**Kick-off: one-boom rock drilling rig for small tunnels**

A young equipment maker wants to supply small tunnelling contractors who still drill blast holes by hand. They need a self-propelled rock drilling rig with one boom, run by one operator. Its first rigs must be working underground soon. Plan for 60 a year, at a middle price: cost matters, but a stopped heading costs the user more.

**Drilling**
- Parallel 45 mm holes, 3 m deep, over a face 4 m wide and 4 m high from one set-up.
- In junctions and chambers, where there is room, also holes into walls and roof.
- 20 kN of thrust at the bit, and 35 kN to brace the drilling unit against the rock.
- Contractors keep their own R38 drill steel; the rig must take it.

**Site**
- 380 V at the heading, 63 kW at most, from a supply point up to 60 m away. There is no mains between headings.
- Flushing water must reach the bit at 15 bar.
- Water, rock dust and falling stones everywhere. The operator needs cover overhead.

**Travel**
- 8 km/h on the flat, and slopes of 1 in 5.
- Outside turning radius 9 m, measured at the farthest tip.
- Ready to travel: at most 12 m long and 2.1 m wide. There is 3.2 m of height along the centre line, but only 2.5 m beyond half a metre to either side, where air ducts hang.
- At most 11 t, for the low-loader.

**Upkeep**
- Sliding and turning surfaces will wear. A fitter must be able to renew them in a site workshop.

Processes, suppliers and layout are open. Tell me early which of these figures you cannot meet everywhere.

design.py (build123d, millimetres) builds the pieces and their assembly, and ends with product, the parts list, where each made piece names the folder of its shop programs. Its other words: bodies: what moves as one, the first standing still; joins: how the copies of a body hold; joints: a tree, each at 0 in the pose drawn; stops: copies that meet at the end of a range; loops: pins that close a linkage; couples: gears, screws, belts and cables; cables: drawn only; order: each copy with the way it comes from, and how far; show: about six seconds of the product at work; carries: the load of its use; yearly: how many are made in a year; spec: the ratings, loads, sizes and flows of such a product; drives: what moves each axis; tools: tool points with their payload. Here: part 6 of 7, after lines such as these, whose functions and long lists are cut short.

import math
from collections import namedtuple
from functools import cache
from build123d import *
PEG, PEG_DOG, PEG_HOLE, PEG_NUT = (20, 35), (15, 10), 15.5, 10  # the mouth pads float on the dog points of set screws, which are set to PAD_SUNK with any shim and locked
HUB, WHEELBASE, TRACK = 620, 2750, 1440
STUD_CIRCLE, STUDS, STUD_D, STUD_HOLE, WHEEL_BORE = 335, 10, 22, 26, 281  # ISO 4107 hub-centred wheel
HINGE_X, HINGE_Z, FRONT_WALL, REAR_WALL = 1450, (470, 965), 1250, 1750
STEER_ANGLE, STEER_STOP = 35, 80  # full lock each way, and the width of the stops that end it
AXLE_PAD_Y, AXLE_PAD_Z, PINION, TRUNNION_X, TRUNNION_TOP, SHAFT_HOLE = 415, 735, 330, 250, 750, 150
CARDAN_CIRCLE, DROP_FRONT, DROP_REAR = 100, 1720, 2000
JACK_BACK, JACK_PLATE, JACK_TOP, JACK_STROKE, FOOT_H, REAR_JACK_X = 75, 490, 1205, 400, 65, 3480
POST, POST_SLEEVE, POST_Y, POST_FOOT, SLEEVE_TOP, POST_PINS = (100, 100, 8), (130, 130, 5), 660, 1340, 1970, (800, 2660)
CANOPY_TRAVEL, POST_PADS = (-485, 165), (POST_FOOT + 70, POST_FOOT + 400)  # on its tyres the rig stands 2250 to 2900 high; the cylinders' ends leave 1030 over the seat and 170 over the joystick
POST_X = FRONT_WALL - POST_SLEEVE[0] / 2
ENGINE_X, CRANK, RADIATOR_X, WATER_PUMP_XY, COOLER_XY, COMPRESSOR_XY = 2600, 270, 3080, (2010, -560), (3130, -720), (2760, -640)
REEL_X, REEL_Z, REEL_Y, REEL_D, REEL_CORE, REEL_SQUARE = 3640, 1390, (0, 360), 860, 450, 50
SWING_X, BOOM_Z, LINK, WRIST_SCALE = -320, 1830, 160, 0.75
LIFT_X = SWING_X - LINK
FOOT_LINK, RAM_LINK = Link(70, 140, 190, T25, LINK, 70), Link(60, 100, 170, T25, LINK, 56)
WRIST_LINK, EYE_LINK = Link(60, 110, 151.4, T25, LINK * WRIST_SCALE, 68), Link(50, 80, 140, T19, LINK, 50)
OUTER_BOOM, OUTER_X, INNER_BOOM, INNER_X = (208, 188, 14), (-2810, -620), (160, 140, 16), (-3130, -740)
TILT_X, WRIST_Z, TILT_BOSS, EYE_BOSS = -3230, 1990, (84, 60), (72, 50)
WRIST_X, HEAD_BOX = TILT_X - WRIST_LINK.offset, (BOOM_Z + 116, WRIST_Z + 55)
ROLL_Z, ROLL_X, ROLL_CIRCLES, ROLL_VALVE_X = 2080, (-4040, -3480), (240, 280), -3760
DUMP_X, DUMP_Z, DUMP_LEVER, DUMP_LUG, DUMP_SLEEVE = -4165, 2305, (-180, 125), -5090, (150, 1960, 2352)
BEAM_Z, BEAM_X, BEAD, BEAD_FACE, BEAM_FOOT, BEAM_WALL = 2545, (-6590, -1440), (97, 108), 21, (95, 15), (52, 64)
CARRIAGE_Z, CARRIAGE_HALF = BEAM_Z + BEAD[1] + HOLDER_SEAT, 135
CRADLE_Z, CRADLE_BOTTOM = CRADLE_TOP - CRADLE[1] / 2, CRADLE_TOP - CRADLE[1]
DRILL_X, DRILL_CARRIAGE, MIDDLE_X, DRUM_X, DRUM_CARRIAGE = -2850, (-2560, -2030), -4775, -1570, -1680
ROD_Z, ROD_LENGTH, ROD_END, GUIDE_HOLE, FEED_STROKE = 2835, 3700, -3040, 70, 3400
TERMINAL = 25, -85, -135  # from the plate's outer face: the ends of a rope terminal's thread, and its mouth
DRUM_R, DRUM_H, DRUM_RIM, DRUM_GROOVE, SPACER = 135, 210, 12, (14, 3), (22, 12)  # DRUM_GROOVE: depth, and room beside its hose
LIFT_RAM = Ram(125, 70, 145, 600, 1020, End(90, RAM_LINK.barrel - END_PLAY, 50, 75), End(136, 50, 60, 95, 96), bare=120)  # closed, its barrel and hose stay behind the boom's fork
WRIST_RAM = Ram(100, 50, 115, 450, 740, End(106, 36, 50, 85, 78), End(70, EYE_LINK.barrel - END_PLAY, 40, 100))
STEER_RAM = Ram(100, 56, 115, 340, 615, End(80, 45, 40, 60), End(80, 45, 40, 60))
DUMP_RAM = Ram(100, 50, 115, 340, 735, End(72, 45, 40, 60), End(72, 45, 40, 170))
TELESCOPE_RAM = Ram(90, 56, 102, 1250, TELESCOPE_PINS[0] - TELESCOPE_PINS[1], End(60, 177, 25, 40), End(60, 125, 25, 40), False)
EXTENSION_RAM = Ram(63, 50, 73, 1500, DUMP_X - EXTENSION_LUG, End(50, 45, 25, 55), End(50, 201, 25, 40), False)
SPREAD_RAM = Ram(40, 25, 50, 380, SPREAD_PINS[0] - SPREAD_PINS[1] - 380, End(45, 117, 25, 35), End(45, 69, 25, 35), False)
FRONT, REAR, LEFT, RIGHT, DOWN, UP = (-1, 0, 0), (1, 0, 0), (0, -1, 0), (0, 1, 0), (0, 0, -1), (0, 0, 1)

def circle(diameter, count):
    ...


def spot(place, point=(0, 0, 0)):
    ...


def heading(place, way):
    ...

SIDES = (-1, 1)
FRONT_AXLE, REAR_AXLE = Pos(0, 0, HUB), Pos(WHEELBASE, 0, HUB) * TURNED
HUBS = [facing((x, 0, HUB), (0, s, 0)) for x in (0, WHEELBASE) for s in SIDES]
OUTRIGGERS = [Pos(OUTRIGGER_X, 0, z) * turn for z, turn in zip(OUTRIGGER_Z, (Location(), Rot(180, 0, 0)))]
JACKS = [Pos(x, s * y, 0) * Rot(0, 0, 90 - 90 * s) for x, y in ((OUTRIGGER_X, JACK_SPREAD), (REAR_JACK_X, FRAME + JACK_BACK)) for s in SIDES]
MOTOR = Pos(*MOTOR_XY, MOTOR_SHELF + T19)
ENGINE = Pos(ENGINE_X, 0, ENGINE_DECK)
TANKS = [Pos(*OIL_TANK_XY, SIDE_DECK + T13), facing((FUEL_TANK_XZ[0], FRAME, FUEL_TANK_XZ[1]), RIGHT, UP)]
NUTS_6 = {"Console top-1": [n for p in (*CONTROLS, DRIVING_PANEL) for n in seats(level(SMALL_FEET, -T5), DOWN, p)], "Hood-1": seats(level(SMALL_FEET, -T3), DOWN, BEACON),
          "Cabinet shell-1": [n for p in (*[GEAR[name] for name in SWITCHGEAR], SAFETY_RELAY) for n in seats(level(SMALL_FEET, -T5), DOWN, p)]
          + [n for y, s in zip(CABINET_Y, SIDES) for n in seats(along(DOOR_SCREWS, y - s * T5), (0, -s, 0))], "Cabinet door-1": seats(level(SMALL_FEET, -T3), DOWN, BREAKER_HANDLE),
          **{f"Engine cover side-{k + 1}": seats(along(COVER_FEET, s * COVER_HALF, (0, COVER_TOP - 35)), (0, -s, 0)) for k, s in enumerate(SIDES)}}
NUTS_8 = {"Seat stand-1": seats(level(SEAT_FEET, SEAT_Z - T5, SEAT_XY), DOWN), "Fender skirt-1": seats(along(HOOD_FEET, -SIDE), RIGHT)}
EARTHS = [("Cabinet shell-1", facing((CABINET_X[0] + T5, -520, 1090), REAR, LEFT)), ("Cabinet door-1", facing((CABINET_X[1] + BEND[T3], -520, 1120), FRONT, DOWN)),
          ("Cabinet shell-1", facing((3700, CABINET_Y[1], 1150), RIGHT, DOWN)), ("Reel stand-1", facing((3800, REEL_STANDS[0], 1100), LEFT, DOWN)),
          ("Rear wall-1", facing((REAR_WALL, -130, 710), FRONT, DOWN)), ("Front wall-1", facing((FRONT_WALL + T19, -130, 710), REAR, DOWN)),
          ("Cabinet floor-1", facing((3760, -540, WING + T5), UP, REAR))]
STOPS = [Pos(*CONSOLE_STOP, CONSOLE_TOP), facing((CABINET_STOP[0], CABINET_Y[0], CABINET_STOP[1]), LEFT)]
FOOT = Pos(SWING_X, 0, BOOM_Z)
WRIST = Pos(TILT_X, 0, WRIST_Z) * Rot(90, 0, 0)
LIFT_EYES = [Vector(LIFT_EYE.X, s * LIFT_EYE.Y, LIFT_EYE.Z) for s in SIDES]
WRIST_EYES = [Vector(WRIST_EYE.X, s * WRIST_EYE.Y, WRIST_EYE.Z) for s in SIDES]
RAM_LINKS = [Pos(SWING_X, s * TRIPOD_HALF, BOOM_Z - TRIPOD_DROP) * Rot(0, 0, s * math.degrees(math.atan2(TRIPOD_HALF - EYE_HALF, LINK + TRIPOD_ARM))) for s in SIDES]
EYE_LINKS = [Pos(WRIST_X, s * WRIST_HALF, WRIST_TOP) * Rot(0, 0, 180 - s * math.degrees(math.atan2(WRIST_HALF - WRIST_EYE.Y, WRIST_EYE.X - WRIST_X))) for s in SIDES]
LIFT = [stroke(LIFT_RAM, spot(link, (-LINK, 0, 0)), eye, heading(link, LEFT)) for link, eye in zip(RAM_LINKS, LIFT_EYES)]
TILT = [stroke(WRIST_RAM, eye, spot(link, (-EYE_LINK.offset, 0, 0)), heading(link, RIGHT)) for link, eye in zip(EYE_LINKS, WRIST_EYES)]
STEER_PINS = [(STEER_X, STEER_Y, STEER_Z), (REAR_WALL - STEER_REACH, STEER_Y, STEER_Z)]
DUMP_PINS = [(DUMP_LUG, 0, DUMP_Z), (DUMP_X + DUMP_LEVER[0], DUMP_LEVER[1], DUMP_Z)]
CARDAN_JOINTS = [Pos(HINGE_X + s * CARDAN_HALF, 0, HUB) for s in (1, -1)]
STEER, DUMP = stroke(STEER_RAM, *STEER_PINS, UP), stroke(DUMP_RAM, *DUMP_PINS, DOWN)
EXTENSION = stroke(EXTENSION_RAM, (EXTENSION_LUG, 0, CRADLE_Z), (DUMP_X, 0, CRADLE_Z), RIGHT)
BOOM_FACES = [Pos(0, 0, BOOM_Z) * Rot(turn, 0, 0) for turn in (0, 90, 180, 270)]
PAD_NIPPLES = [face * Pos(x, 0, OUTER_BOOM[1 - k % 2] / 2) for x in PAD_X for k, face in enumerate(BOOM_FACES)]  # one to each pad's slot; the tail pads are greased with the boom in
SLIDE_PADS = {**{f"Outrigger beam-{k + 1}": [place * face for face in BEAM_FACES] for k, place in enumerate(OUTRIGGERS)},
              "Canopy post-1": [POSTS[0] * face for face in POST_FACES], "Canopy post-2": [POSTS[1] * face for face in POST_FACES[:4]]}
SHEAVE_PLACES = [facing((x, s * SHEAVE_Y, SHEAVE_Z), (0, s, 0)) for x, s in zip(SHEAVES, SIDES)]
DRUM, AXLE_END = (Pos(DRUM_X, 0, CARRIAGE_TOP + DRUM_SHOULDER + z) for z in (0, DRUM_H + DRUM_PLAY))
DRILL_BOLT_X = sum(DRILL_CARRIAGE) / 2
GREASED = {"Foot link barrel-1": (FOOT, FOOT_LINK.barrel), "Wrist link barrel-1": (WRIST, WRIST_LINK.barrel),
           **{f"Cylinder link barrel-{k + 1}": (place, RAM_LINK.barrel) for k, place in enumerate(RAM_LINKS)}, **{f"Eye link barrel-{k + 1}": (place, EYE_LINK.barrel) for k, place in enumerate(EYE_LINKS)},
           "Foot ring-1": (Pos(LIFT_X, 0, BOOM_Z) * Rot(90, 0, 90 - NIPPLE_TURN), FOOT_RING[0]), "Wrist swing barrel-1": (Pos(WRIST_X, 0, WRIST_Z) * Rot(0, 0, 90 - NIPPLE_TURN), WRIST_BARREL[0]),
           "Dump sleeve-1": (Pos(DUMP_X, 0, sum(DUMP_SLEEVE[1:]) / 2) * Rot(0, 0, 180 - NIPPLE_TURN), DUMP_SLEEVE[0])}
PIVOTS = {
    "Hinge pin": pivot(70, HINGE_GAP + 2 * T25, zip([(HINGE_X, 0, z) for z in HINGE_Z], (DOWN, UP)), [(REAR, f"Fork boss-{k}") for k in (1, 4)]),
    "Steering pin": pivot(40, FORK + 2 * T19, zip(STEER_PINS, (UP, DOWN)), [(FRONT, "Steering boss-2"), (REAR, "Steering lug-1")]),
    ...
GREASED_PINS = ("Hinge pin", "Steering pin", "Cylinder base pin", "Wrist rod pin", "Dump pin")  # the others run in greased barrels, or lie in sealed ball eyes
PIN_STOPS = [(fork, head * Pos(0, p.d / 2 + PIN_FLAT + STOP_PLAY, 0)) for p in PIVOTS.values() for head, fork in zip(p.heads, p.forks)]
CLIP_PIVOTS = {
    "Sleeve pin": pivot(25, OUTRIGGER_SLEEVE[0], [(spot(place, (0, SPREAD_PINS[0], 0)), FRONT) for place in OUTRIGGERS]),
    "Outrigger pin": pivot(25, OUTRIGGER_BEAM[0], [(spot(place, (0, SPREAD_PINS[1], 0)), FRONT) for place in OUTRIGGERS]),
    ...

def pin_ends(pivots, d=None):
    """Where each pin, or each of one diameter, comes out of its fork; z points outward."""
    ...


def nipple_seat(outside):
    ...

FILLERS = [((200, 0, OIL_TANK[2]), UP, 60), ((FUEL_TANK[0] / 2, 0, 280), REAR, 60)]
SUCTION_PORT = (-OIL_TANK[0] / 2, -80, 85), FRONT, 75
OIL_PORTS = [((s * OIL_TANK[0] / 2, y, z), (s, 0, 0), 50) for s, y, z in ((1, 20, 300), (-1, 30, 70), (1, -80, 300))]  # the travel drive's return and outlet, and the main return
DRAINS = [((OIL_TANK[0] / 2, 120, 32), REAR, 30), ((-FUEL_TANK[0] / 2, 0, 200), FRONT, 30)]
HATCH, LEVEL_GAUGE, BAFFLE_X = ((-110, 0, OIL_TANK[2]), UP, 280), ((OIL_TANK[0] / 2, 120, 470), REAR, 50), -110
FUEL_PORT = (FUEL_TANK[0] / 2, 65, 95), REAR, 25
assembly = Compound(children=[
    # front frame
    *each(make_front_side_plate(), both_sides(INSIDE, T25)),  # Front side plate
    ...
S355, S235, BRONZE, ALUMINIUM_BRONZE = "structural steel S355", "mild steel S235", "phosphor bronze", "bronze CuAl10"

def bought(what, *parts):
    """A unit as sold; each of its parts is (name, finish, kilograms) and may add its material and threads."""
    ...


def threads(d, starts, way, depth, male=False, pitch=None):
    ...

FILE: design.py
for name in ("Pin nipple", "Barrel nipple"):
    bought("grease nipple M10x1, DIN 71412 A, straight", (name, "zinc steel", 0.0061, {"threads": threads(10, [(0, 0, 0)], DOWN, 5.5, True, 1)}))
bought("shaft circlip DIN 471 25 x 1.2, groove 23.9 x 1.3", ("Circlip 25", "blackened spring steel", 0.002, {"material": "spring steel", "flexible": True}))
bought("shaft circlip DIN 471 80 x 2.5, groove 76.5 x 2.65", ("Circlip 80", "blackened spring steel", 0.037, {"material": "spring steel", "flexible": True}))
bought("dog point set screw M20 x 35, DIN 915", ("Pad bolt", "blackened steel", 0.06, {"threads": threads(PEG[0], [(0, 0, PEG_DOG[1])], UP, PEG[1] - PEG_DOG[1], True)}))
bought("shim ring DIN 988 25 x 35 x 1.5", ("Shim ring", "steel", 0.0055))
bought("flanged steel compression limiter M8, 11 x 10", ("Bush sleeve", "zinc steel", 0.005))
bought("steel spacer M8 x 4, bore 8.4, outside 13", ("Scraper sleeve", "zinc steel", 0.0024))
bought("wrapped bronze bush 80 x 85 x 20, with grease pockets and lip seals", ("Sheave bush", "bronze", 0.11, {"material": BRONZE}))
bought("swaged end stop for 10 mm wire rope", ("Rope stop", "zinc steel", 0.085))
bought("swaged threaded terminal M16 for 10 mm wire rope", ("Rope terminal", "zinc steel", 0.22, {"threads": threads(16, [(0, 0, TERMINAL[0])], DOWN, TERMINAL[0] - TERMINAL[1], True)}))


# ---------------------------------------------------------------- order of assembly, with the body and the joins of each copy
BODIES, JOINS = {"front frame": []}, []
SIDE_NAMES, OUTWARD = ("left", "right"), (LEFT, RIGHT)


def copies(piece, first=1, last=None):
    return [f"{piece}-{k}" for k in range(first, (last or first) + 1)]


def put(body, names, way=None, travel=300, weld=(), press=(), glue=(), **more):
    """One step. weld, press and glue name what each of its copies is joined to."""
    names = [names] if isinstance(names, str) else names
    if body:
        BODIES.setdefault(body, []).extend(names)
    JOINS.extend([name, other, kind] for kind, others in (("weld", weld), ("press", press), ("glue", glue)) for name in names for other in others)
    return {"put": names, **({"from": list(way), "travel": travel} if way else {}), **more}


def singly(body, names, way, travel):
    """Bolts that stand round something go in one by one."""
    return [put(body, name, way, travel) for name in names]


def unit(parts, way=None, travel=300, **more):
    """One step for a bought unit whose parts belong to several bodies."""
    for name, body in parts.items():
        BODIES.setdefault(body, []).append(name)
    return put(None, list(parts), way, travel, **more)


def group(name, steps, way, travel):
    return [{"group": name, "steps": steps}, put(None, f"@{name}", way, travel)]


def pinned(body, name, k=1, way_in=(), aside=()):
    """The steps for a pin with its washer, bolt and nipple, or with its shim ring and circlip. way_in, aside: further moves where something stands over its head, or over its end."""
    table = PIVOTS if name in PIVOTS else CLIP_PIVOTS
    pins = [(other, i + 1) for other, p in table.items() for i in range(len(p.heads))]
    d, grip, heads, _ = table[name]
    number, like = pins.index((name, k)) + 1, [p for p in pins if table[p[0]].d == d].index((name, k)) + 1
    out, back = Vector(heading(heads[k - 1], UP)), Vector(heading(heads[k - 1], DOWN))
    if table is CLIP_PIVOTS:
        return [put(body, f"{name}-{k}", out, grip + 10), *[put(body, f"{ring}-{like}", path=[back * 12, *aside]) for ring in ("Shim ring", f"Circlip {d}")]]
    steps = [put(body, f"{name}-{k}", path=[out * (grip + 5), *way_in]), put(body, f"End washer {d}-{like}", path=[back * 12, *aside]), put(body, f"Pin bolt, thread lock-{number}", path=[back * 28, *aside])]
    if name in GREASED_PINS:
        steps.append(put(body, f"Pin nipple-{[p for p in pins if p[0] in GREASED_PINS].index((name, k)) + 1}", path=[out * 10, *way_in]))
    return steps


def pin_stops(body, *forks):
    """The steps for the stops that are welded to any of these pieces."""
    return [put(body, f"Pin stop-{k + 1}", heading(place, UP), 12, weld=[fork]) for k, (fork, place) in enumerate(PIN_STOPS) if fork in forks]

def slide_pads(body, tube):
    places = [(owner, p) for owner, pads in SLIDE_PADS.items() for p in pads]
    return [put(body, names, heading(p, UP), 22) for k, (owner, p) in enumerate(places) if owner == tube
            for names in (f"Slide shim-{k + 1}", f"Slide pad-{k + 1}", copies("Slide screw", 2 * k + 1, 2 * k + 2))]


def greased(body, name, travel=20):
    place, d = GREASED[name]
    return put(body, f"Barrel nipple-{list(GREASED).index(name) + 1}", heading(place * nipple_seat(d), UP), travel)


def cross_link(body, name, k, place, d, first_bush, welded=()):
    tube, plates = f"{name} barrel-{k}", copies(f"{name} cheek", 2 * k - 1, 2 * k)
    return [put(body, tube), *[put(body, plate, heading(place, way), 60, weld=[tube]) for plate, way in zip(plates, OUTWARD)], *pin_stops(body, *plates), *welded,
            *[put(body, f"Bush {d}-{first_bush + i}", heading(place, way), 60, press=[tube]) for i, way in enumerate((UP, DOWN))], greased(body, tube)]


def jack_bracket(body, k, carrier, way):
    channel = f"Jack channel-{k}"
    return [put(body, channel, way, 200, weld=[carrier]), put(body, f"Jack plate-{k}", DOWN, 60, weld=[channel]), put(body, f"Jack cap-{k}", UP, 60, weld=[channel])]


def jack(body, k, name):
    return [unit({f"Jack cylinder barrel-{k}": body, f"Jack cylinder rod-{k}": name}, DOWN, 760), put(body, copies("Jack bolt", 4 * k - 3, 4 * k), DOWN, 45), put(name, f"Jack foot-{k}", DOWN, 40)]


def weld_nuts(body, sheet):
    steps = []
    for d, table in ((6, NUTS_6), (8, NUTS_8)):
        places = [(owner, p) for owner, nuts in table.items() for p in nuts]
        steps += [put(body, f"Weld nut {d}-{k + 1}", heading(p, UP), 10, weld=[sheet]) for k, (owner, p) in enumerate(places) if owner == sheet]
    return steps


def earth(body, k):
    sheet, out = EARTHS[k - 1][0], heading(EARTHS[k - 1][1], UP)
    return [put(body, f"Earth stud-{k}", out, 10, weld=[sheet]), put(body, f"Earth lug-{k}", out, 20), put(body, f"Earth nut-{k}", out, 20)]


def stop_button(body, k):
    out, back = heading(STOPS[k - 1], UP), heading(STOPS[k - 1], DOWN)
    return [put(body, [f"Stop button body-{k}", f"Stop button head-{k}"], out, 20), put(body, f"Stop button nut-{k}", back, 20), put(body, f"Stop button contacts-{k}", back, 20)]


def tank(name, k, fittings, inside=()):
    base, shell, place = f"{name} base-1", f"{name} shell-1", TANKS[k - 1]
    return [put(R, shell), put(R, f"Filler neck-{k}", heading(place, FILLERS[k - 1][1]), 30, weld=[shell]),
            *[put(R, fitting, heading(place, way), 550, weld=[shell]) for fitting, (_, way, _) in [*fittings, (f"Drain plug-{k}", DRAINS[k - 1])]], put(R, base, heading(place, DOWN), 50, weld=[shell]),
            *[put(R, baffle, heading(place, LEFT), 450, weld=[base]) for baffle in inside],
            *[put(R, f"{name} end-{i + 1}", heading(place, OUTWARD[i]), 50, weld=[shell, base]) for i in (0, 1)]]


def slides(body, carriage_holders, slide, first_slide, way):
    """Slides, holders and bolts of one carriage, or of the cradle."""
    steps = []
    for i, k in enumerate(carriage_holders):
        steps += [put(body, f"{slide}-{first_slide + i}", OUTWARD[1 - k % 2], 40), put(body, f"Slide holder-{k}", OUTWARD[1 - k % 2], 50), put(body, copies("Holder bolt", 2 * k - 1, 2 * k), way, 82)]
    return steps


F, R = "front frame", "rear frame"
FRONT_SIDES, REAR_SIDES, HEAD_PLATES = copies("Front side plate", 1, 2), copies("Rear side plate", 1, 2), copies("Boom head plate", 1, 2)
front_frame = [
    put(F, "Front deck-1"), put(F, FRONT_SIDES, DOWN, 100, weld=["Front deck-1"]), put(F, copies("Bulkhead", 1, 2), DOWN, 650, weld=["Front deck-1", *FRONT_SIDES]),
    put(F, "Front wall-1", REAR, 100, weld=FRONT_SIDES), put(F, "Footwell-1", DOWN, 700, weld=FRONT_SIDES), put(F, "Bearing bridge-1", DOWN, 300, weld=FRONT_SIDES),
    *[step for k, way in ((2, UP), (1, DOWN)) for step in (put(F, f"Steering beam-{k}", way, 300, weld=FRONT_SIDES), put(F, f"Steering boss-{k}", way, 30, weld=[f"Steering beam-{k}"]))],
    *pin_stops(F, "Steering boss-2"), put(F, "Cab floor-1", UP, 300, weld=[*FRONT_SIDES, "Front wall-1"]), put(F, copies("Lock lug", 1, 4), REAR, 100, weld=["Front wall-1"]),
    put(F, copies("Hinge tongue", 1, 2), REAR, 100, weld=["Front wall-1"]), *[put(F, f"Tongue boss-{k}", UP, 60, weld=[f"Hinge tongue-{k}"]) for k in (1, 2)],
    put(F, copies("Steering stop", 1, 2), REAR, 200, weld=["Front wall-1", "Hinge tongue-2"]),
    put(F, "Outrigger sleeve-2", FRONT, 100, weld=FRONT_SIDES), put(F, "Outrigger sleeve-1", FRONT, 200, weld=[*FRONT_SIDES, "Outrigger sleeve-2"]),
    put(F, "Support plate-1", UP, 100, weld=["Front deck-1"]), put(F, copies("Support rib", 1, 2), UP, 800, weld=["Front deck-1", "Support plate-1"]),
    put(F, copies("Support cap", 1, 2), REAR, 450, weld=["Support plate-1", *copies("Support rib", 1, 2)]),
    put(F, copies("Support web", 1, 2), REAR, 450, weld=["Support plate-1", *copies("Support cap", 1, 2)]), put(F, "Support back-1", REAR, 450, weld=["Front deck-1", "Support cap-1", *copies("Support rib", 1, 2)]),
    put(F, "Nose plate-1", (-1, 0, 1), 200, weld=["Front deck-1", "Outrigger sleeve-1"]),
    put(F, copies("Nose guard rib", 1, 2), UP, 200, weld=["Nose plate-1", "Support plate-1"]), put(F, "Nose guard-1", UP, 200, weld=[*copies("Nose guard rib", 1, 2), "Support plate-1"]),
    put(F, copies("Swing lug", 1, 2) + copies("Cylinder lug", 1, 4), FRONT, 100, weld=["Support plate-1"]), *pin_stops(F, *copies("Swing lug", 1, 2), *copies("Cylinder lug", 1, 4)),
    put(F, "Swing lug web-1", FRONT, 200, weld=["Support plate-1", *copies("Swing lug", 1, 2)]),
    *[put(F, copies("Lug gusset", 2 * k - 1, 2 * k), FRONT, 200, weld=["Support plate-1", f"Cylinder lug-{k}"]) for k in range(1, 5)],
    *[step for i, side in enumerate(FRONT_SIDES) for step in (
        put(F, f"Axle pad-{i + 1}", DOWN, 250, weld=[side]), put(F, f"Front fender-{i + 1}", OUTWARD[i], 500, weld=[side, "Front deck-1", "Front wall-1"]),
        put(F, f"Front skirt-{i + 1}", OUTWARD[i], 50, weld=[f"Front fender-{i + 1}"]), put(F, f"Nose cheek-{i + 1}", OUTWARD[i], 300, weld=["Nose plate-1", "Outrigger sleeve-1"]),
        put(F, f"Post sleeve-{i + 1}", OUTWARD[i], 300, weld=["Front wall-1", "Cab floor-1", f"Front fender-{i + 1}"]), put(F, f"Grab rail-{i + 1}", OUTWARD[i], 100, weld=[f"Post sleeve-{i + 1}"]),
        put(F, f"Floor edge-{i + 1}", OUTWARD[i], 50, weld=["Cab floor-1"]))],
    put(F, "Console wall-1", UP, 900, weld=["Front deck-1", "Front fender-1", *copies("Support rib", 1)]), *group("console top", [put(F, "Console top-1", weld=["Console wall-1"]), *weld_nuts(F, "Console top-1")], UP, 150),
    put(F, "Side panel-1", LEFT, 200, weld=["Front fender-1", "Console wall-1", "Post sleeve-1"]),
    put(F, "Side panel rib-1", LEFT, 50, weld=["Side panel-1"]), put(F, "Seat stand-1", UP, 200, weld=["Cab floor-1"]), *weld_nuts(F, "Seat stand-1"), *earth(F, 6),
    put(F, "Tool box-1", UP, 200, weld=["Front deck-1", "Front fender-2"]), put(F, "Tool box end-1", RIGHT, 50, weld=["Tool box-1"]), put(F, "Tool box end-2", LEFT, 12, weld=["Tool box-1"]),
    *[put(F, f"Hinge bush-{k + 1}", (DOWN, UP)[k % 2], 40, press=[f"Tongue boss-{k // 2 + 1}"]) for k in range(4)],
]
rear_frame = [
    put(R, "Engine deck-1"), put(R, REAR_SIDES, DOWN, 100, weld=["Engine deck-1"]), put(R, "Rear wall-1", FRONT, 100, weld=[*REAR_SIDES, "Engine deck-1"]),
    put(R, copies("Axle bearer", 1, 2), DOWN, 350, weld=REAR_SIDES), put(R, copies("Hinge fork", 1, 4) + copies("Steering lug", 1, 2) + copies("Lock lug", 5, 6), FRONT, 100, weld=["Rear wall-1"]),
    *[put(R, f"Fork boss-{k + 1}", (DOWN, UP)[k % 2], 30, weld=[f"Hinge fork-{k + 1}"]) for k in range(4)], *pin_stops(R, *copies("Fork boss", 1, 4), "Steering lug-1"),
    put(R, "Reel stand-1", REAR, 300, weld=["Engine deck-1"]), put(R, "Reel stand-2", LEFT, 100, weld=["Engine deck-1", REAR_SIDES[1]]),
    put(R, "Tail beam-1", REAR, 100, weld=[*REAR_SIDES, *copies("Reel stand", 1, 2)]),
    *[step for i, (side, name) in enumerate(zip(REAR_SIDES, ("Left", "Right"))) for step in (
        put(R, f"Tail cap-{i + 1}", OUTWARD[i], 50, weld=["Tail beam-1"]), *jack_bracket(R, i + 3, side, OUTWARD[i]), put(R, f"Rear fender-{i + 1}", OUTWARD[i], 500, weld=[side]),
        put(R, f"{name} side deck-1", UP, 100, weld=[f"Rear fender-{i + 1}"]), put(R, f"Fender skirt-{i + 1}", OUTWARD[i], 50, weld=[f"Rear fender-{i + 1}", f"{name} side deck-1"]),
        put(R, f"{name} bumper top-1", OUTWARD[i], 500, weld=[side]), put(R, f"Bumper side-{i + 1}", OUTWARD[i], 50, weld=[f"{name} bumper top-1", "Tail beam-1"]),
        put(R, f"Bumper front-{i + 1}", DOWN, 500, weld=[f"{name} bumper top-1", f"Bumper side-{i + 1}"]))],
    *weld_nuts(R, "Fender skirt-1"), *earth(R, 4), *earth(R, 5),
    put(R, "Battery tray-1", UP, 50, weld=["Right bumper top-1"]), put(R, "Bay floor-1", LEFT, 500, weld=[REAR_SIDES[0], "Rear fender-1"]), put(R, "Motor gusset-1", LEFT, 400, weld=[REAR_SIDES[0], "Engine deck-1"]),
    put(R, "Motor strut-1", UP, 300, weld=["Engine deck-1"]), put(R, "Motor shelf-1", UP, 100, weld=["Motor gusset-1", "Motor strut-1"]),
    unit({"Travel motor-1": R, "Travel motor shaft-1": "drive shaft"}, path=[[80, 0, 0], [0, 0, -700]]), put(R, copies("Travel motor bolt", 1, 4), REAR, 45),
    *group("rear axle", [unit({"Axle housing-2": "rear axle", "Axle pinion-2": "drive shaft", "Axle hub-3": "left rear wheel", "Axle hub-4": "right rear wheel"}),
                         put(R, "Trunnion block-1", FRONT, 130), put(R, "Trunnion block-2", REAR, 130)], DOWN, 500),
    put(R, copies("Trunnion bolt", 1, 4), DOWN, 75), put("drive shaft", "Rear cardan shaft-1", DOWN, 400),
    *[put("drive shaft", f"Cardan bolt-{9 + k}", path=[(28, 0, 0), (0, 2 * y, 0), (0, 0, -500)]) for k, (y, _) in enumerate(circle(CARDAN_CIRCLE, 4))],
    *singly("drive shaft", copies("Cardan bolt", 13, 16), FRONT, 28),
]
carrier = [
    *front_frame,
    unit({"Cardan yoke-1": "drive shaft", "Cardan cross-1": "rear cross", "Cardan sleeve-1": "cardan sleeve", "Cardan slip shaft-1": "slip shaft", "Cardan cross-2": "front cross",
          "Midship shaft-1": "front shaft", "Midship bearing-1": F}, path=[(-480, 0, 0), (0, 0, -400)]), put(F, copies("Midship bolt, thread lock", 1, 2), DOWN, 40),
    unit({"Axle housing-1": F, "Axle pinion-1": "front shaft", "Axle hub-1": "left front wheel", "Axle hub-2": "right front wheel"}, path=[[0, 0, -450]]), put(F, copies("Axle bolt", 1, 8), DOWN, 60),
    put("front shaft", "Front cardan shaft-1", DOWN, 400), *singly("front shaft", copies("Cardan bolt", 1, 4), REAR, 28), *singly("front shaft", copies("Cardan bolt", 17, 20), FRONT, 28),
    unit({"Steering cylinder barrel-1": "steering barrel", "Steering cylinder rod-1": "steering rod"}, REAR, 800), *pinned(F, "Steering pin", 1, [(0, 0, 500)]),
    *group("rear frame", rear_frame, REAR, 500), put(F, copies("Hinge shim", 1, 4), LEFT, 300), *pinned(R, "Hinge pin", 1), *pinned(R, "Hinge pin", 2), *pinned(R, "Steering pin", 2),
    put("drive shaft", "Cardan bolt-5", path=[(-28, 0, 0), (0, 100, 0), (0, 0, -80), (0, 800, 0)]), *singly("drive shaft", copies("Cardan bolt", 6, 8), FRONT, 28),
    put(F, "Lock bar-1", REAR, 100), put(F, copies("Lock bolt", 1, 2), UP, 85), put(F, copies("Lock nut", 1, 2), DOWN, 35),
    *[step for i, side in enumerate(SIDE_NAMES) for step in (
        unit({f"Outrigger cylinder barrel-{i + 1}": F, f"Outrigger cylinder rod-{i + 1}": f"{side} outrigger"}, OUTWARD[i], 1400), *pinned(F, "Sleeve pin", i + 1),
        *group(f"{side} outrigger", [put(f"{side} outrigger", f"Outrigger beam-{i + 1}"), *jack_bracket(f"{side} outrigger", i + 1, f"Outrigger beam-{i + 1}", OUTWARD[i]),
                                     *slide_pads(f"{side} outrigger", f"Outrigger beam-{i + 1}")], OUTWARD[i], 1300),
        *pinned(f"{side} outrigger", "Outrigger pin", i + 1), *jack(f"{side} outrigger", i + 1, f"{side} front jack"), *jack(R, i + 3, f"{side} rear jack"))],
]
power = [
    *group("diesel", [unit({"Diesel engine-1": R, "Crankshaft-1": "crankshaft"}), unit({"Travel pump-1": R, "Travel pump shaft-1": "crankshaft"}, FRONT, 100),
                      put(R, copies("Pump bolt", 1, 2), FRONT, 48)], UP, 900), put(R, copies("Engine bolt", 1, 4), UP, 43),
    put(R, "Radiator-1", UP, 900), put(R, copies("Radiator bolt", 1, 2), UP, 28), put(R, ["Engine controller-1", "Start relay-1"], UP, 100), put(R, copies("Box screw", 15, 18), UP, 70),
    *[step for k, sheet in enumerate(copies("Engine cover side", 1, 2)) for step in group(f"{SIDE_NAMES[k]} cover", [put(R, sheet), *weld_nuts(R, sheet)], UP, 1000)],
    put(R, copies("Cover bolt, thread lock", 1, 6), UP, 18), put(R, "Engine cover lid-1", UP, 100),
    *[put(R, copies("Lid screw, thread lock", 3 * i + 1, 3 * i + 3), OUTWARD[i], 18) for i in (0, 1)],
    put(R, "Water pump-1", LEFT, 450), put(R, "Oil cooler-1", UP, 300), put(R, "Compressor-1", UP, 300), put(R, copies("Unit bolt", 1, 12), UP, 28),
    *group("pump set", [unit({"Electric motor-1": R, "Motor rotor-1": "pump drive"}), put("pump drive", "Shaft coupling-1", DOWN, 100, press=["Motor rotor-1"]), put(R, "Bell housing-1", DOWN, 250),
                        unit({"Drilling pump-1": R, "Drilling pump shaft-1": "pump drive"}, DOWN, 100), put(R, copies("Pump bolt", 3, 4), DOWN, 48)], UP, 700),
    put(R, copies("Motor bolt", 2, 3), path=[(0, 0, -93), (0, 130, 0), (0, 0, 1000)]), *singly(R, copies("Motor bolt") + copies("Motor bolt", 4, 8), DOWN, 93),
    *[put(R, f"Motor {name}-{k + 1}", path=[(0, 0, 32), (x, y, 0)]) for k, (x, y) in enumerate(circle(160, 8)) for name in ("washer", "nut")],
    *group("hood", [put(R, "Hood-1"), put(R, "Hood end-1", FRONT, 50, weld=["Hood-1"]), put(R, "Hood end-2", REAR, 50, weld=["Hood-1"]), *weld_nuts(R, "Hood-1"),
                    put(R, "Beacon-1", UP, 50), put(R, copies("Unit screw", 13, 14), UP, 22)], UP, 600), put(R, copies("Hood bolt, thread lock", 1, 3), LEFT, 22),
    *group("oil tank", tank("Oil tank", 1, [*zip(copies("Oil port", 1, 3), OIL_PORTS), ("Suction port-1", SUCTION_PORT), ("Cleaning cover-1", HATCH), ("Level gauge-1", LEVEL_GAUGE)], ["Oil tank baffle-1"]), UP, 200),
    *singly(R, copies("Tank bolt, thread lock", 1, 3), UP, 600), put(R, "Tank bolt, thread lock-4", UP, 22),
    *group("fuel tank", tank("Fuel tank", 2, [("Fuel pickup-1", FUEL_PORT)]), RIGHT, 500), put(R, copies("Tank bolt, thread lock", 5, 8), RIGHT, 22),
    *group("reel", [put("reel", "Reel core-1"), *[put("reel", f"Reel flange-{i + 1}", OUTWARD[i], 50, weld=["Reel core-1"]) for i in (0, 1)], put("reel", "Mains cable-1", in_place="wound")], UP, 1000),
    unit({"Reel motor-1": R, "Reel motor shaft-1": "reel"}, LEFT, 100), unit({"Slip ring-1": R, "Slip ring rotor-1": "reel"}, RIGHT, 100),
    *[put(R, copies("Reel bolt", 4 * i + 1, 4 * i + 4), OUTWARD[i], 28) for i in (0, 1)], put(R, "Fairlead-1", REAR, 200), put(R, copies("Fairlead bolt, thread lock", 1, 4), UP, 22),
    *[put(R, f"Battery-{k}", path=[(0, 0, 15), (400, 0, 0)]) for k in (1, 2)], put(R, "Battery clamp-1", UP, 40), put(R, copies("Battery bolt", 1, 2), UP, 205),
    put(R, "Battery isolator-1", UP, 100), put(R, copies("Box screw", 7, 8), UP, 90),
    *group("cabinet", [put(R, "Cabinet shell-1"), *weld_nuts(R, "Cabinet shell-1"), put(R, "Cabinet floor-1", DOWN, 50, weld=["Cabinet shell-1"]), *earth(R, 7),
                       put(R, "Cabinet roof-1", UP, 50, weld=["Cabinet shell-1"]), put(R, "Cabinet rim-1", REAR, 50, weld=["Cabinet shell-1", "Cabinet floor-1", "Cabinet roof-1"]), *earth(R, 1), *earth(R, 3),
                       put(R, copies("Gland 63", 1, 2) + copies("Gland 25", 1, 5), FRONT, 20), put(R, copies("Gland nut 63", 1, 2) + [f"Gland nut 25-{k}" for k in (1, 2, 4, 5)], REAR, 320),
                       put(R, "Gland nut 25-3", path=[(40, 0, 0), (0, -20, 0), (280, 0, 0)]),
                       put(R, copies("Standoff", 1, 6), REAR, 10), put(R, "Controller board-1", REAR, 320),
                       put(R, copies("Board screw", 1, 6), REAR, 8), put(R, ["Main breaker-1", "Motor starter-1", "Battery charger-1"], REAR, 320), put(R, copies("Unit screw", 7, 12), REAR, 160),
                       put(R, "Safety relay-1", path=[(0, -20, 0), (160, 0, 0)]), put(R, copies("Unit screw", 17, 18), LEFT, 120), *stop_button(R, 2)], UP, 700),
    *[put(R, f"Cabinet bolt, thread lock-{k}", path=[(0, 0, 35), (300, 0, 0)]) for k in range(1, 5)],
    *group("door", [put(R, "Cabinet door-1"), *weld_nuts(R, "Cabinet door-1"), *earth(R, 2), put(R, "Door seal-1", FRONT, 60, glue=["Cabinet door-1"]),
                    put(R, "Breaker handle-1", REAR, 220), put(R, copies("Unit screw", 19, 20), REAR, 25)], REAR, 220),
    *[put(R, copies("Door screw, thread lock", 2 * i + 1, 2 * i + 2), OUTWARD[i], 18) for i in (0, 1)],
    *[step for k, wheel in enumerate(f"{side} {axle} wheel" for axle in ("front", "rear") for side in SIDE_NAMES) for step in (
        put(wheel, [f"Wheel rim-{k + 1}", f"Tyre-{k + 1}"], OUTWARD[k % 2], 320), put(wheel, copies("Wheel nut", STUDS * k + 1, STUDS * (k + 1)), OUTWARD[k % 2], 40))],
]
CONSOLE_WAY = [(-160, 0, 0), (0, 0, 800)]  # down in front of the console, and in under its top
cab = [
    put(F, "Valve bank-3", FRONT, 100), *[put(F, name, path=CONSOLE_WAY) for name in copies("Valve bolt", 9, 12)],
    put(F, copies("Valve bank", 1, 2), FRONT, 150), *[put(F, name, path=CONSOLE_WAY) for name in copies("Valve bolt", 1, 8)],
    put(F, ["Brake block-1", "Water valve-1", "Thrust valve-1"], FRONT, 150), *[put(F, name, path=CONSOLE_WAY) for name in copies("Unit bolt", 13, 16)], *singly(F, copies("Box screw", 9, 12), FRONT, 90),
    put(F, ["Gas sensor-1", "Radio receiver-1", "Junction box-1", "Encoder module-1"], REAR, 100), *singly(F, copies("Box screw", 1, 6) + copies("Box screw", 13, 14), REAR, 60),
    put(F, ["Brake pedal-1", "Travel pedal-1"], UP, 200), *[put(F, name, path=[(0, 0, 300), (300, 0, 0), (0, 0, 1000)]) for name in copies("Pedal bolt, thread lock", 1, 8)],
    put(F, ["Joystick-1", "Drilling keypad-1", "Steering unit-1", "Driving panel-1"], UP, 400), put(F, copies("Unit screw", 1, 6) + copies("Unit screw", 15, 16), UP, 25), *stop_button(F, 1),
    put(F, "Seat-1", UP, 700), *singly(F, copies("Seat bolt", 1, 2), UP, 27), put(F, copies("Seat bolt", 3, 4), path=[(0, 0, 27), (300, 0, 0), (0, 0, 1200)]),
    *[step for k in (1, 2) for step in (unit({f"Canopy cylinder barrel-{k}": F, f"Canopy cylinder rod-{k}": "canopy"}, UP, 1250), *pinned(F, "Canopy base pin", k, aside=[(-200, 0, 0), (0, 400 * SIDES[k - 1], 0)]))],
    *group("canopy", [put("canopy", "Roof-1"), put("canopy", copies("Canopy post", 1, 2), DOWN, 100, weld=["Roof-1"]),
                      *[put("canopy", f"Roof beam stub-{k}", REAR, 450, weld=["Roof-1", f"Canopy post-{k}"]) for k in (1, 2)], put("canopy", "Roof beam-1", REAR, 350, weld=["Roof-1", *copies("Roof beam stub", 1, 2)]),
                      *[put("canopy", f"Roof rib-{k}", DOWN, 1550, weld=["Roof-1", "Roof beam-1", f"Canopy post-{k}"]) for k in (1, 2)],
                      *[put("canopy", f"Roof fascia-{k}", way, 50, weld=["Roof-1", *copies("Roof rib", 1, 2)]) for k, way in ((1, FRONT), (2, REAR))],
                      *[put("canopy", [f"{lamp}-{k}", f"{lamp} lens-{k}"], DOWN, 250) for lamp, count in (("Work lamp", 2), ("Spot lamp", 3)) for k in range(1, count + 1)],
                      put("canopy", copies("Lamp bolt, thread lock", 1, 10), UP, 22), *slide_pads("canopy", "Canopy post-1"), *slide_pads("canopy", "Canopy post-2")], UP, 1400),
    *[step for k in (1, 2) for step in pinned("canopy", "Post pin", k, aside=[(0, 0, -250)])],
]
B, I, TUBE = "outer boom", "inner boom", ["Outer boom tube-1"]
outer_boom = [
    put(B, TUBE), put(B, "Boom end plate-1", REAR, 50, weld=TUBE), put(B, copies("Boom foot lug", 1, 2), REAR, 50, weld=["Boom end plate-1"]), put(B, "Mouth frame-1", FRONT, 50, weld=TUBE),
    put(B, "Foot ring-1", REAR, 150, weld=copies("Boom foot lug", 1, 2)), greased(B, "Foot ring-1"),
    *[step for i in (0, 1) for step in (put(B, f"Mouth plate-{i + 1}", OUTWARD[i], 50, weld=TUBE), put(B, f"Lift lug-{i + 1}", OUTWARD[i], 50, weld=TUBE),
                                        put(B, f"Lift lug roof-{i + 1}", OUTWARD[i], 50, weld=[f"Lift lug-{i + 1}"]), put(B, f"Lift lug web-{i + 1}", OUTWARD[i], 50, weld=[f"Lift lug-{i + 1}", f"Lift lug roof-{i + 1}"]),
                                        put(B, f"Lift outer lug-{i + 1}", OUTWARD[i], 50, weld=[f"Lift lug web-{i + 1}", f"Lift lug roof-{i + 1}"]), *pin_stops(B, f"Lift outer lug-{i + 1}"))],
    put(B, copies("Feed rest", 1, 2), UP, 50, weld=TUBE), put(B, "Feed rest top-1", UP, 50, weld=copies("Feed rest", 1, 2)), put(B, "Hose ring-1", DOWN, 50, weld=TUBE),
    *[put(B, f"Bush 70-{i + 3}", OUTWARD[i], 60, press=[f"Boom foot lug-{i + 1}"]) for i in (0, 1)],
    unit({"Telescope cylinder barrel-1": B, "Telescope cylinder rod-1": I}, FRONT, 2300), *pinned(B, "Telescope base pin"),
    *group("inner boom", [put(I, "Inner boom tube-1"), put(I, "Inner boom cap-1", FRONT, 50, weld=["Inner boom tube-1"]), put(I, HEAD_PLATES[0], LEFT, 50, weld=["Inner boom tube-1"]),
                          put(I, copies("Boom head cover", 1, 2), RIGHT, 200, weld=HEAD_PLATES[:1]), put(I, HEAD_PLATES[1], RIGHT, 50, weld=["Inner boom tube-1", *copies("Boom head cover", 1, 2)]),
                          *[put(I, [f"Tilt boss-{i + 1}", f"Eye boss-{i + 1}"], OUTWARD[i], 40, weld=[plate]) for i, plate in enumerate(HEAD_PLATES)], *pin_stops(I, "Tilt boss-1"),
                          put(I, "Hose clip-1", LEFT, 50, weld=HEAD_PLATES[:1]),
                          put(B, "Scraper clamp-1", REAR, 2200), put(B, "Boom scraper-1", REAR, 2200), put(B, copies("Scraper sleeve", 1, 4), REAR, 10),
                          *[put(I, names, heading(face, UP), 25) for k, face in enumerate(BOOM_FACES) for names in (f"Pad shim-{k + 1}", f"Tail pad-{k + 1}", copies("Pad screw", 2 * k + 1, 2 * k + 2))],
                          *[put(B, f"{name}-{k + 1}", REAR, 700) for k in range(4) for name in ("Mouth pad", "Mouth shim")]], FRONT, 2500),
    *[put(B, copies(name, 2 * k + 1, 2 * k + 2), heading(face, UP), 24) for k, face in enumerate(BOOM_FACES) for name in ("Pad bolt", "Pad nut")],
    *[put(B, f"Barrel nipple-{len(GREASED) + k + 1}", heading(place, UP), 10) for k, place in enumerate(PAD_NIPPLES)], *singly(B, copies("Scraper screw", 1, 4), FRONT, 21), *pinned(I, "Telescope rod pin"),
]
W, H, C, WRIST_LUGS = "wrist", "roll head", "cradle", ["Wrist lug-1", "Wrist middle lug-1", "Wrist link lug-1"]
boom = [
    *group("foot link", cross_link("foot link", "Foot link", 1, FOOT, 70, 1), FRONT, 300), *pinned(F, "Swing pin"),
    *[step for i, side in enumerate(SIDE_NAMES) for step in (*group(f"{side} cylinder link", cross_link(f"{side} cylinder link", "Cylinder link", i + 1, RAM_LINKS[i], RAM_LINK.pin, 2 * i + 5), FRONT, 300),
                                                             *pinned(F, "Cylinder link pin", i + 1))],
    *group("boom", outer_boom, FRONT, 400), *pinned("foot link", "Lift pin"),
    *[step for i, side in enumerate(SIDE_NAMES) for step in (
        unit({f"Lift cylinder barrel-{i + 1}": f"{side} lift barrel", f"Lift cylinder rod-{i + 1}": f"{side} lift rod", f"Lift cylinder ball-{i + 1}": B}, path=[(0, 0, -170), (0, 500 * SIDES[i], 0)]),
        *pinned(f"{side} cylinder link", "Cylinder base pin", i + 1), *pinned(B, "Lift eye pin", i + 1))],
    *group("wrist link", [*cross_link("wrist link", "Wrist link", 1, WRIST, 60, 1, [put("wrist link", "Wrist swing barrel-1", UP, 200, weld=copies("Wrist link cheek", 1, 2))]),
                          *[put("wrist link", f"Bush 60-{i + 3}", way, 60, press=["Wrist swing barrel-1"]) for i, way in enumerate((DOWN, UP))], greased("wrist link", "Wrist swing barrel-1")], FRONT, 300),
    *pinned(I, "Tilt pin"),
    *group("wrist", [put(W, "Wrist plate-1"), put(W, WRIST_LUGS, REAR, 50, weld=["Wrist plate-1"]), *pin_stops(W, *WRIST_LUGS),
                     *[step for i, side in enumerate(SIDE_NAMES) for step in (*group(f"{side} eye link", cross_link(f"{side} eye link", "Eye link", i + 1, EYE_LINKS[i], EYE_LINK.pin, 2 * i + 1), REAR, 200),
                                                                              *pinned(W, "Wrist link pin", i + 1))]], FRONT, 300), *pinned(W, "Wrist swing pin"),
    *[step for i, side in enumerate(SIDE_NAMES) for step in (
        unit({f"Wrist cylinder barrel-{i + 1}": f"{side} wrist barrel", f"Wrist cylinder rod-{i + 1}": f"{side} wrist rod", f"Wrist cylinder ball-{i + 1}": I}, UP, 300),
        *pinned(f"{side} eye link", "Wrist rod pin", i + 1), put(f"{side} wrist rod", f"Rod guard-{i + 1}", UP, 100), put(f"{side} wrist rod", copies("Guard screw, thread lock", 2 * i + 1, 2 * i + 2), heading(TILT[i].rod, UP), 20))],
    *pinned(I, "Wrist eye pin"),
    unit({"Roll actuator shaft-1": W, "Roll actuator housing-1": H}, FRONT, 100), *singly(W, copies("Actuator bolt", 1, 12), FRONT, 68), put(H, "Roll valve-1", UP, 80), put(H, copies("Roll valve bolt", 1, 2), UP, 75),
    *group("roll head", [put(H, "Dump sleeve-1"), put(H, "Head floor-1", DOWN, 100, weld=["Dump sleeve-1"]), put(H, "Dump lever-1", UP, 150, weld=["Dump sleeve-1"]), put(H, "Dump lever-2", UP, 80, weld=["Dump sleeve-1"]),
                         put(H, "Head flange-1", REAR, 50, weld=["Head floor-1", *copies("Dump lever", 1, 2)]), put(H, "Head front-1", FRONT, 100, weld=["Head floor-1", "Dump lever-1"]),
                         *[put(H, f"Head cheek-{i + 1}", OUTWARD[i], 60, weld=["Head flange-1", "Head front-1", "Dump lever-1"]) for i in (0, 1)],
                         put(H, ["Hose hanger-1", "Head cover-1"], FRONT, 50, weld=["Head front-1"]), *pin_stops(H, "Dump lever-1"), greased(H, "Dump sleeve-1", 40),
                         *[put(H, f"Bush 100-{i + 1}", way, 100, press=["Dump sleeve-1"]) for i, way in enumerate((DOWN, UP))]], FRONT, 100),
    *singly(H, copies("Head bolt", 1, 12), REAR, 58),
    *group("cradle", [put(C, "Cradle pad-1"), put(C, "Dump spindle-1", DOWN, 50, weld=["Cradle pad-1"]), put(C, "Cradle tube-1", UP, 50, weld=["Cradle pad-1"]), put(C, "Cradle end plate-1", FRONT, 50, weld=["Cradle tube-1"]),
                      *[put(C, f"Cradle doubler-{i + 1}", OUTWARD[i], 30, weld=["Cradle tube-1"]) for i in (0, 1)],
                      put(C, copies("Cradle guide plate", 1, 2), UP, 50, weld=["Cradle tube-1"]), put(C, "Dump pad-1", DOWN, 50, weld=["Cradle tube-1"]),
                      put(C, copies("Dump gusset", 1, 2), DOWN, 50, weld=["Dump pad-1"]), put(C, copies("Dump lug", 1, 2), REAR, 120, weld=copies("Dump gusset", 1, 2)), *pin_stops(C, "Dump lug-1"),
                      put(C, "Barrel guide-1", FRONT, 50), put(C, copies("Bush sleeve", 5, 6), FRONT, 80), put(C, copies("Bush bolt", 5, 6), FRONT, 90),
                      unit({"Extension cylinder barrel-1": "extension barrel", "Extension cylinder rod-1": "extension rod"}, REAR, 2850), *pinned(C, "Cradle pin")], UP, 500),
    put(C, "Spindle washer-1", DOWN, 60), put(C, copies("Spindle bolt, thread lock", 1, 4), DOWN, 30),
    unit({"Dump cylinder barrel-1": "dump barrel", "Dump cylinder rod-1": "dump rod"}, path=[[0, 0, 0.1], [0, 400, 0]]), *pinned(C, "Dump pin", 1, aside=[(0, -200, 0)]), *pinned(H, "Dump pin", 2),
]
G, M, D, BEAM = "feed beam", "middle carriage", "drill carriage", "Feed beam-1"
feed = [
    put(G, BEAM), put(G, copies("Guide strip", 1, 2), FRONT, 2600), put(G, copies("Guide strip", 3, 4), REAR, 2600), put(G, "Carriage stop-1", UP, 100), put(G, copies("Stop bolt", 1, 3), RIGHT, 30),
    *[step for i in (0, 1) for step in (put(G, copies("Strip keeper", 14 * i + 1, 14 * i + 14), path=[(0, 0, -8), (0, 60 * SIDES[i], 0)]), put(G, copies("Keeper screw", 14 * i + 1, 14 * i + 14), OUTWARD[i], 40))],
    *group("feed cylinder", [unit({"Feed cylinder barrel-1": M, "Feed cylinder rod-1": G}), *[step for i, end in enumerate(("front", "rear")) for step in (
        *group(f"{end} sheave", [put(f"{end} sheave", f"Rope sheave-{i + 1}"), put(f"{end} sheave", f"Sheave bush-{i + 1}", LEFT, 25, press=[f"Rope sheave-{i + 1}"])], OUTWARD[i], 40),
        put(M, f"Circlip 80-{i + 1}", OUTWARD[i], 10))]], UP, 200),
    *group("feed tail", [put(G, "Rope terminal-1"), put(G, "Rope nut-1", REAR, 65), put(G, "Feed end plate-1", REAR, 50), put(G, "Rope nut-2", REAR, 30)], REAR, 145),
    put(G, copies("Beam end bolt", 5, 8), REAR, 48), put(G, "Feed rod nut-1", REAR, 40),
    *group("feed nose", [put(G, "Front rod guide-1"), put(G, "Stinger web-1", FRONT, 50, weld=["Front rod guide-1"]), put(G, copies("Stinger", 1, 2), FRONT, 50, weld=["Stinger web-1"]),
                         put(G, "Guide bush-1", FRONT, 50), put(G, copies("Bush sleeve", 1, 2), FRONT, 14), put(G, copies("Bush bolt", 1, 2), FRONT, 28),
                         *group("rope end", [put(G, "Rope terminal-2"), put(G, "Rope nut-3", FRONT, 70)], REAR, 60), put(G, "Rope nut-4", FRONT, 30)], FRONT, 145),
    put(G, copies("Beam end bolt", 1, 4), FRONT, 48),
    *group("middle carriage", [put(M, "Middle carriage-1"), put(M, "Middle rod guide-1", UP, 50, weld=["Middle carriage-1"]), put(M, copies("Guide gusset", 1, 2), REAR, 120, weld=["Middle carriage-1", "Middle rod guide-1"]),
                               put(M, "Guide bush-2", REAR, 50), put(M, copies("Bush sleeve", 3, 4), REAR, 14), put(M, copies("Bush bolt", 3, 4), REAR, 28)], UP, 100),
    *group("drum carriage", [put(M, "Drum carriage-1"), put(M, "Drum axle-1", UP, 50, weld=["Drum carriage-1"]), put(M, "Hose post-1", UP, 50, weld=["Drum carriage-1"])], UP, 100),
    put(M, copies("Saddle bolt", 1, 4), UP, 40), *slides(M, range(5, 9), "V slide", 5, DOWN), put("hose drum", "Hose drum-1", UP, 250),
    put(M, f"End washer 40-{len(pin_ends(PIVOTS, 40)) + 1}", UP, 12), put(M, f"Pin bolt, thread lock-{len(pin_ends(PIVOTS)) + 1}", UP, 28),
    *group("drill carriage", [put(D, "Drill carriage-1"), put(D, [*copies("Rope anchor", 1, 4), "Drill fence-1"], UP, 50, weld=["Drill carriage-1"]), put(D, "Stop dog-1", DOWN, 50, weld=["Drill carriage-1"]),
                              *[put(D, f"Rope stop-{k + 1}", path=[(-8 * s, 0, 0), (0, 0, 60)]) for k, s in enumerate(SIDES)]], UP, 100), *slides(D, range(1, 5), "V slide", 1, DOWN),
    unit({"Rock drill-1": D, "Shank adapter-1": "drill string"}, UP, 300), put(D, copies("Drill bolt", 1, 4), UP, 45),
    put("drill string", "Coupling sleeve-1", FRONT, 100), put("drill string", "Drill rod-1", FRONT, 3800), put("drill string", "Drill bit-1", FRONT, 100),
    *group("extension bracket", [put(G, "Extension base-1"), put(G, copies("Extension lug", 1, 2), DOWN, 50, weld=["Extension base-1"])], DOWN, 50), put(G, copies("Lug bolt", 1, 8), DOWN, 30),
    *group("hose clamp", [put(G, "Hose clamp plate-1"), put(G, copies("Hose comb", 1, 2) + copies("Clamp spacer", 1, 2), LEFT, 50, weld=["Hose clamp plate-1"])], RIGHT, 100), put(G, copies("Clamp bolt", 1, 2), RIGHT, 135),
    put(G, "Hose clamp cap-1", UP, 250), put(G, copies("Cap screw, thread lock", 1, 2), RIGHT, 60),
]
ORDER = [*carrier, *power, *cab, *boom, *group("feed", feed, UP, 400), *pinned(G, "Extension pin"), *slides(C, range(9, 13), "Foot slide", 1, UP)]


# ---------------------------------------------------------------- joints and drives
JOINTS, LOOPS, DRIVES = [], [], []


def joint(name, kind, on_body, moves, at, axis, travel=None, **more):
    JOINTS.append({"name": name, "type": kind, "on": on_body, "moves": moves, "at": list(at), "axis": list(axis), **({"range": list(travel)} if travel else {}), **more})


def drive(name, fixed, moving, rated, peak, speed, **more):
    DRIVES.append({"joint": name, "by": [fixed, moving], "rated": rated, "peak": peak, "speed": speed, "brake": True, **more})


def ram_drive(name, ram, k, rated, peak, speed, **more):
    drive(name, f"{ram} cylinder barrel-{k}", f"{ram} cylinder rod-{k}", rated, peak, speed, **more)


def ram_slide(name, on_body, moves, ram, lie, way=REAR):
    joint(name, "slide", on_body, moves, spot(lie.barrel), heading(lie.barrel, way), (-round(lie.out, 1), round(ram.stroke - lie.out, 1)))


joint("steering", "hinge", F, R, (HINGE_X, 0, HINGE_Z[0]), UP, (-STEER_ANGLE, STEER_ANGLE))
joint("boom swing", "hinge", F, "foot link", spot(FOOT), UP, (-35, 35))
joint("boom lift", "hinge", "foot link", B, (LIFT_X, 0, BOOM_Z), RIGHT, (-25, 55))
joint("telescope", "slide", B, I, (OUTER_X[0], 0, BOOM_Z), FRONT, (0, TELESCOPE_RAM.stroke))
joint("wrist tilt", "hinge", I, "wrist link", spot(WRIST), RIGHT, (-55, 25), after={"feed extension": EXTENSION_RAM.stroke})  # the feed runs forward first, so that its tail clears the boom
joint("wrist swing", "hinge", "wrist link", W, (WRIST_X, 0, WRIST_Z), UP, (-35, 35))
joint("roll-over", "hinge", W, H, (ROLL_VALVE_X, 0, ROLL_Z), FRONT, (-180, 180), after={"feed extension": EXTENSION_RAM.stroke})
joint("feed dump", "hinge", H, C, (DUMP_X, 0, DUMP_Z), UP, (-4, 90))
joint("feed extension", "slide", C, G, (DUMP_X, 0, BEAM_Z), FRONT, (0, EXTENSION_RAM.stroke))
joint("drill feed", "slide", G, D, (DRILL_BOLT_X, 0, CARRIAGE_Z), FRONT, (0, FEED_STROKE))
joint("drill rotation", "hinge", D, "drill string", (DRILL_X, 0, ROD_Z), FRONT)
joint("middle carriage", "slide", G, M, (MIDDLE_X, 0, CARRIAGE_Z), FRONT, (0, FEED_STROKE / 2))
joint("hose drum", "hinge", M, "hose drum", spot(DRUM, (0, 0, DRUM_H / 2)), UP)
joint("canopy", "slide", F, "canopy", (POST_X, POST_Y, SLEEVE_TOP), UP, CANOPY_TRAVEL)
joint("axle rock", "hinge", R, "rear axle", spot(REAR_AXLE), REAR, (-7, 7))
joint("travel", "hinge", R, "drive shaft", (DROP_REAR, 0, HUB), REAR)
joint("front shaft", "hinge", F, "front shaft", (PINION, 0, HUB), REAR)
joint("rear cross", "hinge", "drive shaft", "rear cross", spot(CARDAN_JOINTS[0]), UP)
joint("cardan sleeve", "hinge", "rear cross", "cardan sleeve", spot(CARDAN_JOINTS[0]), RIGHT)
joint("cardan slip", "slide", "cardan sleeve", "slip shaft", (HINGE_X, 0, HUB), REAR, (0, 25))  # full lock takes 17
joint("front cross", "hinge", "slip shaft", "front cross", spot(CARDAN_JOINTS[1]), RIGHT)
joint("reel", "hinge", R, "reel", (REEL_X, REEL_Y[0], REEL_Z), RIGHT)
joint("pump drive", "hinge", R, "pump drive", spot(MOTOR), UP)
joint("crankshaft", "hinge", R, "crankshaft", spot(ENGINE, (0, 0, CRANK)), REAR)
joint("steering barrel", "hinge", F, "steering barrel", STEER_PINS[0], UP)
ram_slide("steering stroke", "steering barrel", "steering rod", STEER_RAM, STEER)
joint("dump barrel", "hinge", C, "dump barrel", DUMP_PINS[0], UP)
ram_slide("dump stroke", "dump barrel", "dump rod", DUMP_RAM, DUMP)
joint("extension barrel", "hinge", G, "extension barrel", spot(EXTENSION.barrel), RIGHT)
ram_slide("extension stroke", "extension barrel", "extension rod", EXTENSION_RAM, EXTENSION)

LOOPS += [{"between": ["extension rod", C], "at": (DUMP_X, 0, CRADLE_Z), "axis": RIGHT}, {"between": ["steering rod", R], "at": STEER_PINS[1], "axis": UP}, {"between": ["dump rod", H], "at": DUMP_PINS[1], "axis": UP},
          {"between": ["front cross", "front shaft"], "at": spot(CARDAN_JOINTS[1]), "axis": UP}]
# Ratings are at 160 bar, peaks at 210 bar, with the boom level and straight; N m on hinges, N on slides. At 55 degrees of lift the levers are 0.57 of these.
# The load-holding valves open at 280 bar, and at 350 bar (295 kN) on the lift cylinders' rod side: the boom holds the feed's 20 kN, in the corners of its range with the spike set in the rock.
# The stinger's 35 kN is held by the same valves near the middle of the face; further out its spike takes the side load in the rock.
# Thrust against the roof would tip the rig over its front jacks at 35 kN with the level boom in, and at 22 kN with it out. From the encoders the controller knows the pose, and sets
#     the thrust valve, which pilots the extension's and the feed's sections, to two thirds of the tipping load: 23 and 14.5 kN there, and the full ratings in face holes.
# The telescope pulls 62 kN at 160 bar and 82 kN at 210, against 31 kN on greased pads at full reach; a relief valve keeps its piston side at 125 bar (80 kN).
# A relief valve keeps the extension at 150 bar. Its barrel is guided at the cradle's mouth, so it buckles at 260 kN, three times what its valve holds.
# Lift and swing are each the work of both lift cylinders, tilt and swing of both wrist cylinders, and the canopy has two; each drive names one
ram_drive("steering", "Steering", 1, 21000, 28000, 12)
ram_drive("boom lift", "Lift", 1, 100000, 131000, 6, **{"with": "boom swing"})
ram_drive("boom swing", "Lift", 2, 68000, 89000, 8, **{"with": "boom lift"})
ram_drive("telescope", "Telescope", 1, 60000, 80000, 100)
ram_drive("wrist tilt", "Wrist", 1, 40000, 52000, 8, **{"with": "wrist swing"})
ram_drive("wrist swing", "Wrist", 2, 28000, 37000, 8, **{"with": "wrist tilt"})
drive("roll-over", "Roll actuator shaft-1", "Roll actuator housing-1", 7900, 10200, 20)  # a dumped feed is rolled with the drill back (4500); the helix holds 25000, against 14300 of weight or 19200 in a roof hole
ram_drive("feed dump", "Dump", 1, 14400, 18900, 10)
ram_drive("feed extension", "Extension", 1, 35000, 46000, 150)
ram_drive("drill feed", "Feed", 1, 20000, 26000, 300)
drive("drill rotation", "Rock drill-1", "Shank adapter-1", 640, 700, 2040, brake=False)
ram_drive("canopy", "Canopy", 1, 20000, 26000, 50)
drive("travel", "Travel motor-1", "Travel motor shaft-1", 1500, 2400, 5600)
drive("reel", "Reel motor-1", "Reel motor shaft-1", 300, 400, 120)
drive("pump drive", "Electric motor-1", "Motor rotor-1", 355, 780, 8880, brake=False)
drive("crankshaft", "Diesel engine-1", "Crankshaft-1", 240, 390, 13200, brake=False)
COUPLES = [{"follows": "middle carriage", "drive": "drill feed", "ratio": 0.5, "cable": True}]
for i, (side, end) in enumerate(zip(SIDE_NAMES, ("front", "rear"))):
    joint(f"{side} outrigger", "slide", F, f"{side} outrigger", spot(OUTRIGGERS[i]), OUTWARD[i], (-SPREAD_RAM.stroke, 0))
    ram_drive(f"{side} outrigger", "Outrigger", i + 1, 12000, 16000, 80)
    for k, axle, frame, carrier_body, shaft_joint in ((i, "front", f"{side} outrigger", F, "front shaft"), (i + 2, "rear", R, "rear axle", "travel")):
        joint(f"{side} {axle} jack", "slide", frame, f"{side} {axle} jack", spot(JACKS[k], (0, 0, JACK_PLATE)), UP, (0, JACK_STROKE))
        ram_drive(f"{side} {axle} jack", "Jack", k + 1, 80000, 105000, 50)
        joint(f"{side} {axle} wheel", "hinge", carrier_body, f"{side} {axle} wheel", spot(HUBS[k], (0, 0, TRACK / 2)), LEFT)
        COUPLES.append({"follows": f"{side} {axle} wheel", "drive": shaft_joint, "ratio": 1 / 18, "between": [f"Axle hub-{k + 1}", f"Axle pinion-{k // 2 + 1}"], "unit": True})  # driving straight, without the differential
    joint(f"{side} cylinder link", "hinge", F, f"{side} cylinder link", spot(RAM_LINKS[i]), UP)
    joint(f"{side} lift barrel", "hinge", f"{side} cylinder link", f"{side} lift barrel", spot(LIFT[i].barrel), heading(RAM_LINKS[i], RIGHT))
    ram_slide(f"{side} lift stroke", f"{side} lift barrel", f"{side} lift rod", LIFT_RAM, LIFT[i])
    joint(f"{side} eye link", "hinge", W, f"{side} eye link", spot(EYE_LINKS[i]), UP)
    joint(f"{side} wrist rod", "hinge", f"{side} eye link", f"{side} wrist rod", spot(EYE_LINKS[i], (-EYE_LINK.offset, 0, 0)), heading(EYE_LINKS[i], RIGHT))
    ram_slide(f"{side} wrist stroke", f"{side} wrist rod", f"{side} wrist barrel", WRIST_RAM, TILT[i], FRONT)
    LOOPS += [{"between": [f"{side} lift rod", B], "at": tuple(LIFT_EYES[i]), "axis": RIGHT, "type": "ball"}, {"between": [f"{side} wrist barrel", I], "at": tuple(WRIST_EYES[i]), "axis": RIGHT, "type": "ball"}]
    joint(f"{end} sheave", "hinge", M, f"{end} sheave", spot(SHEAVE_PLACES[i]), OUTWARD[i])
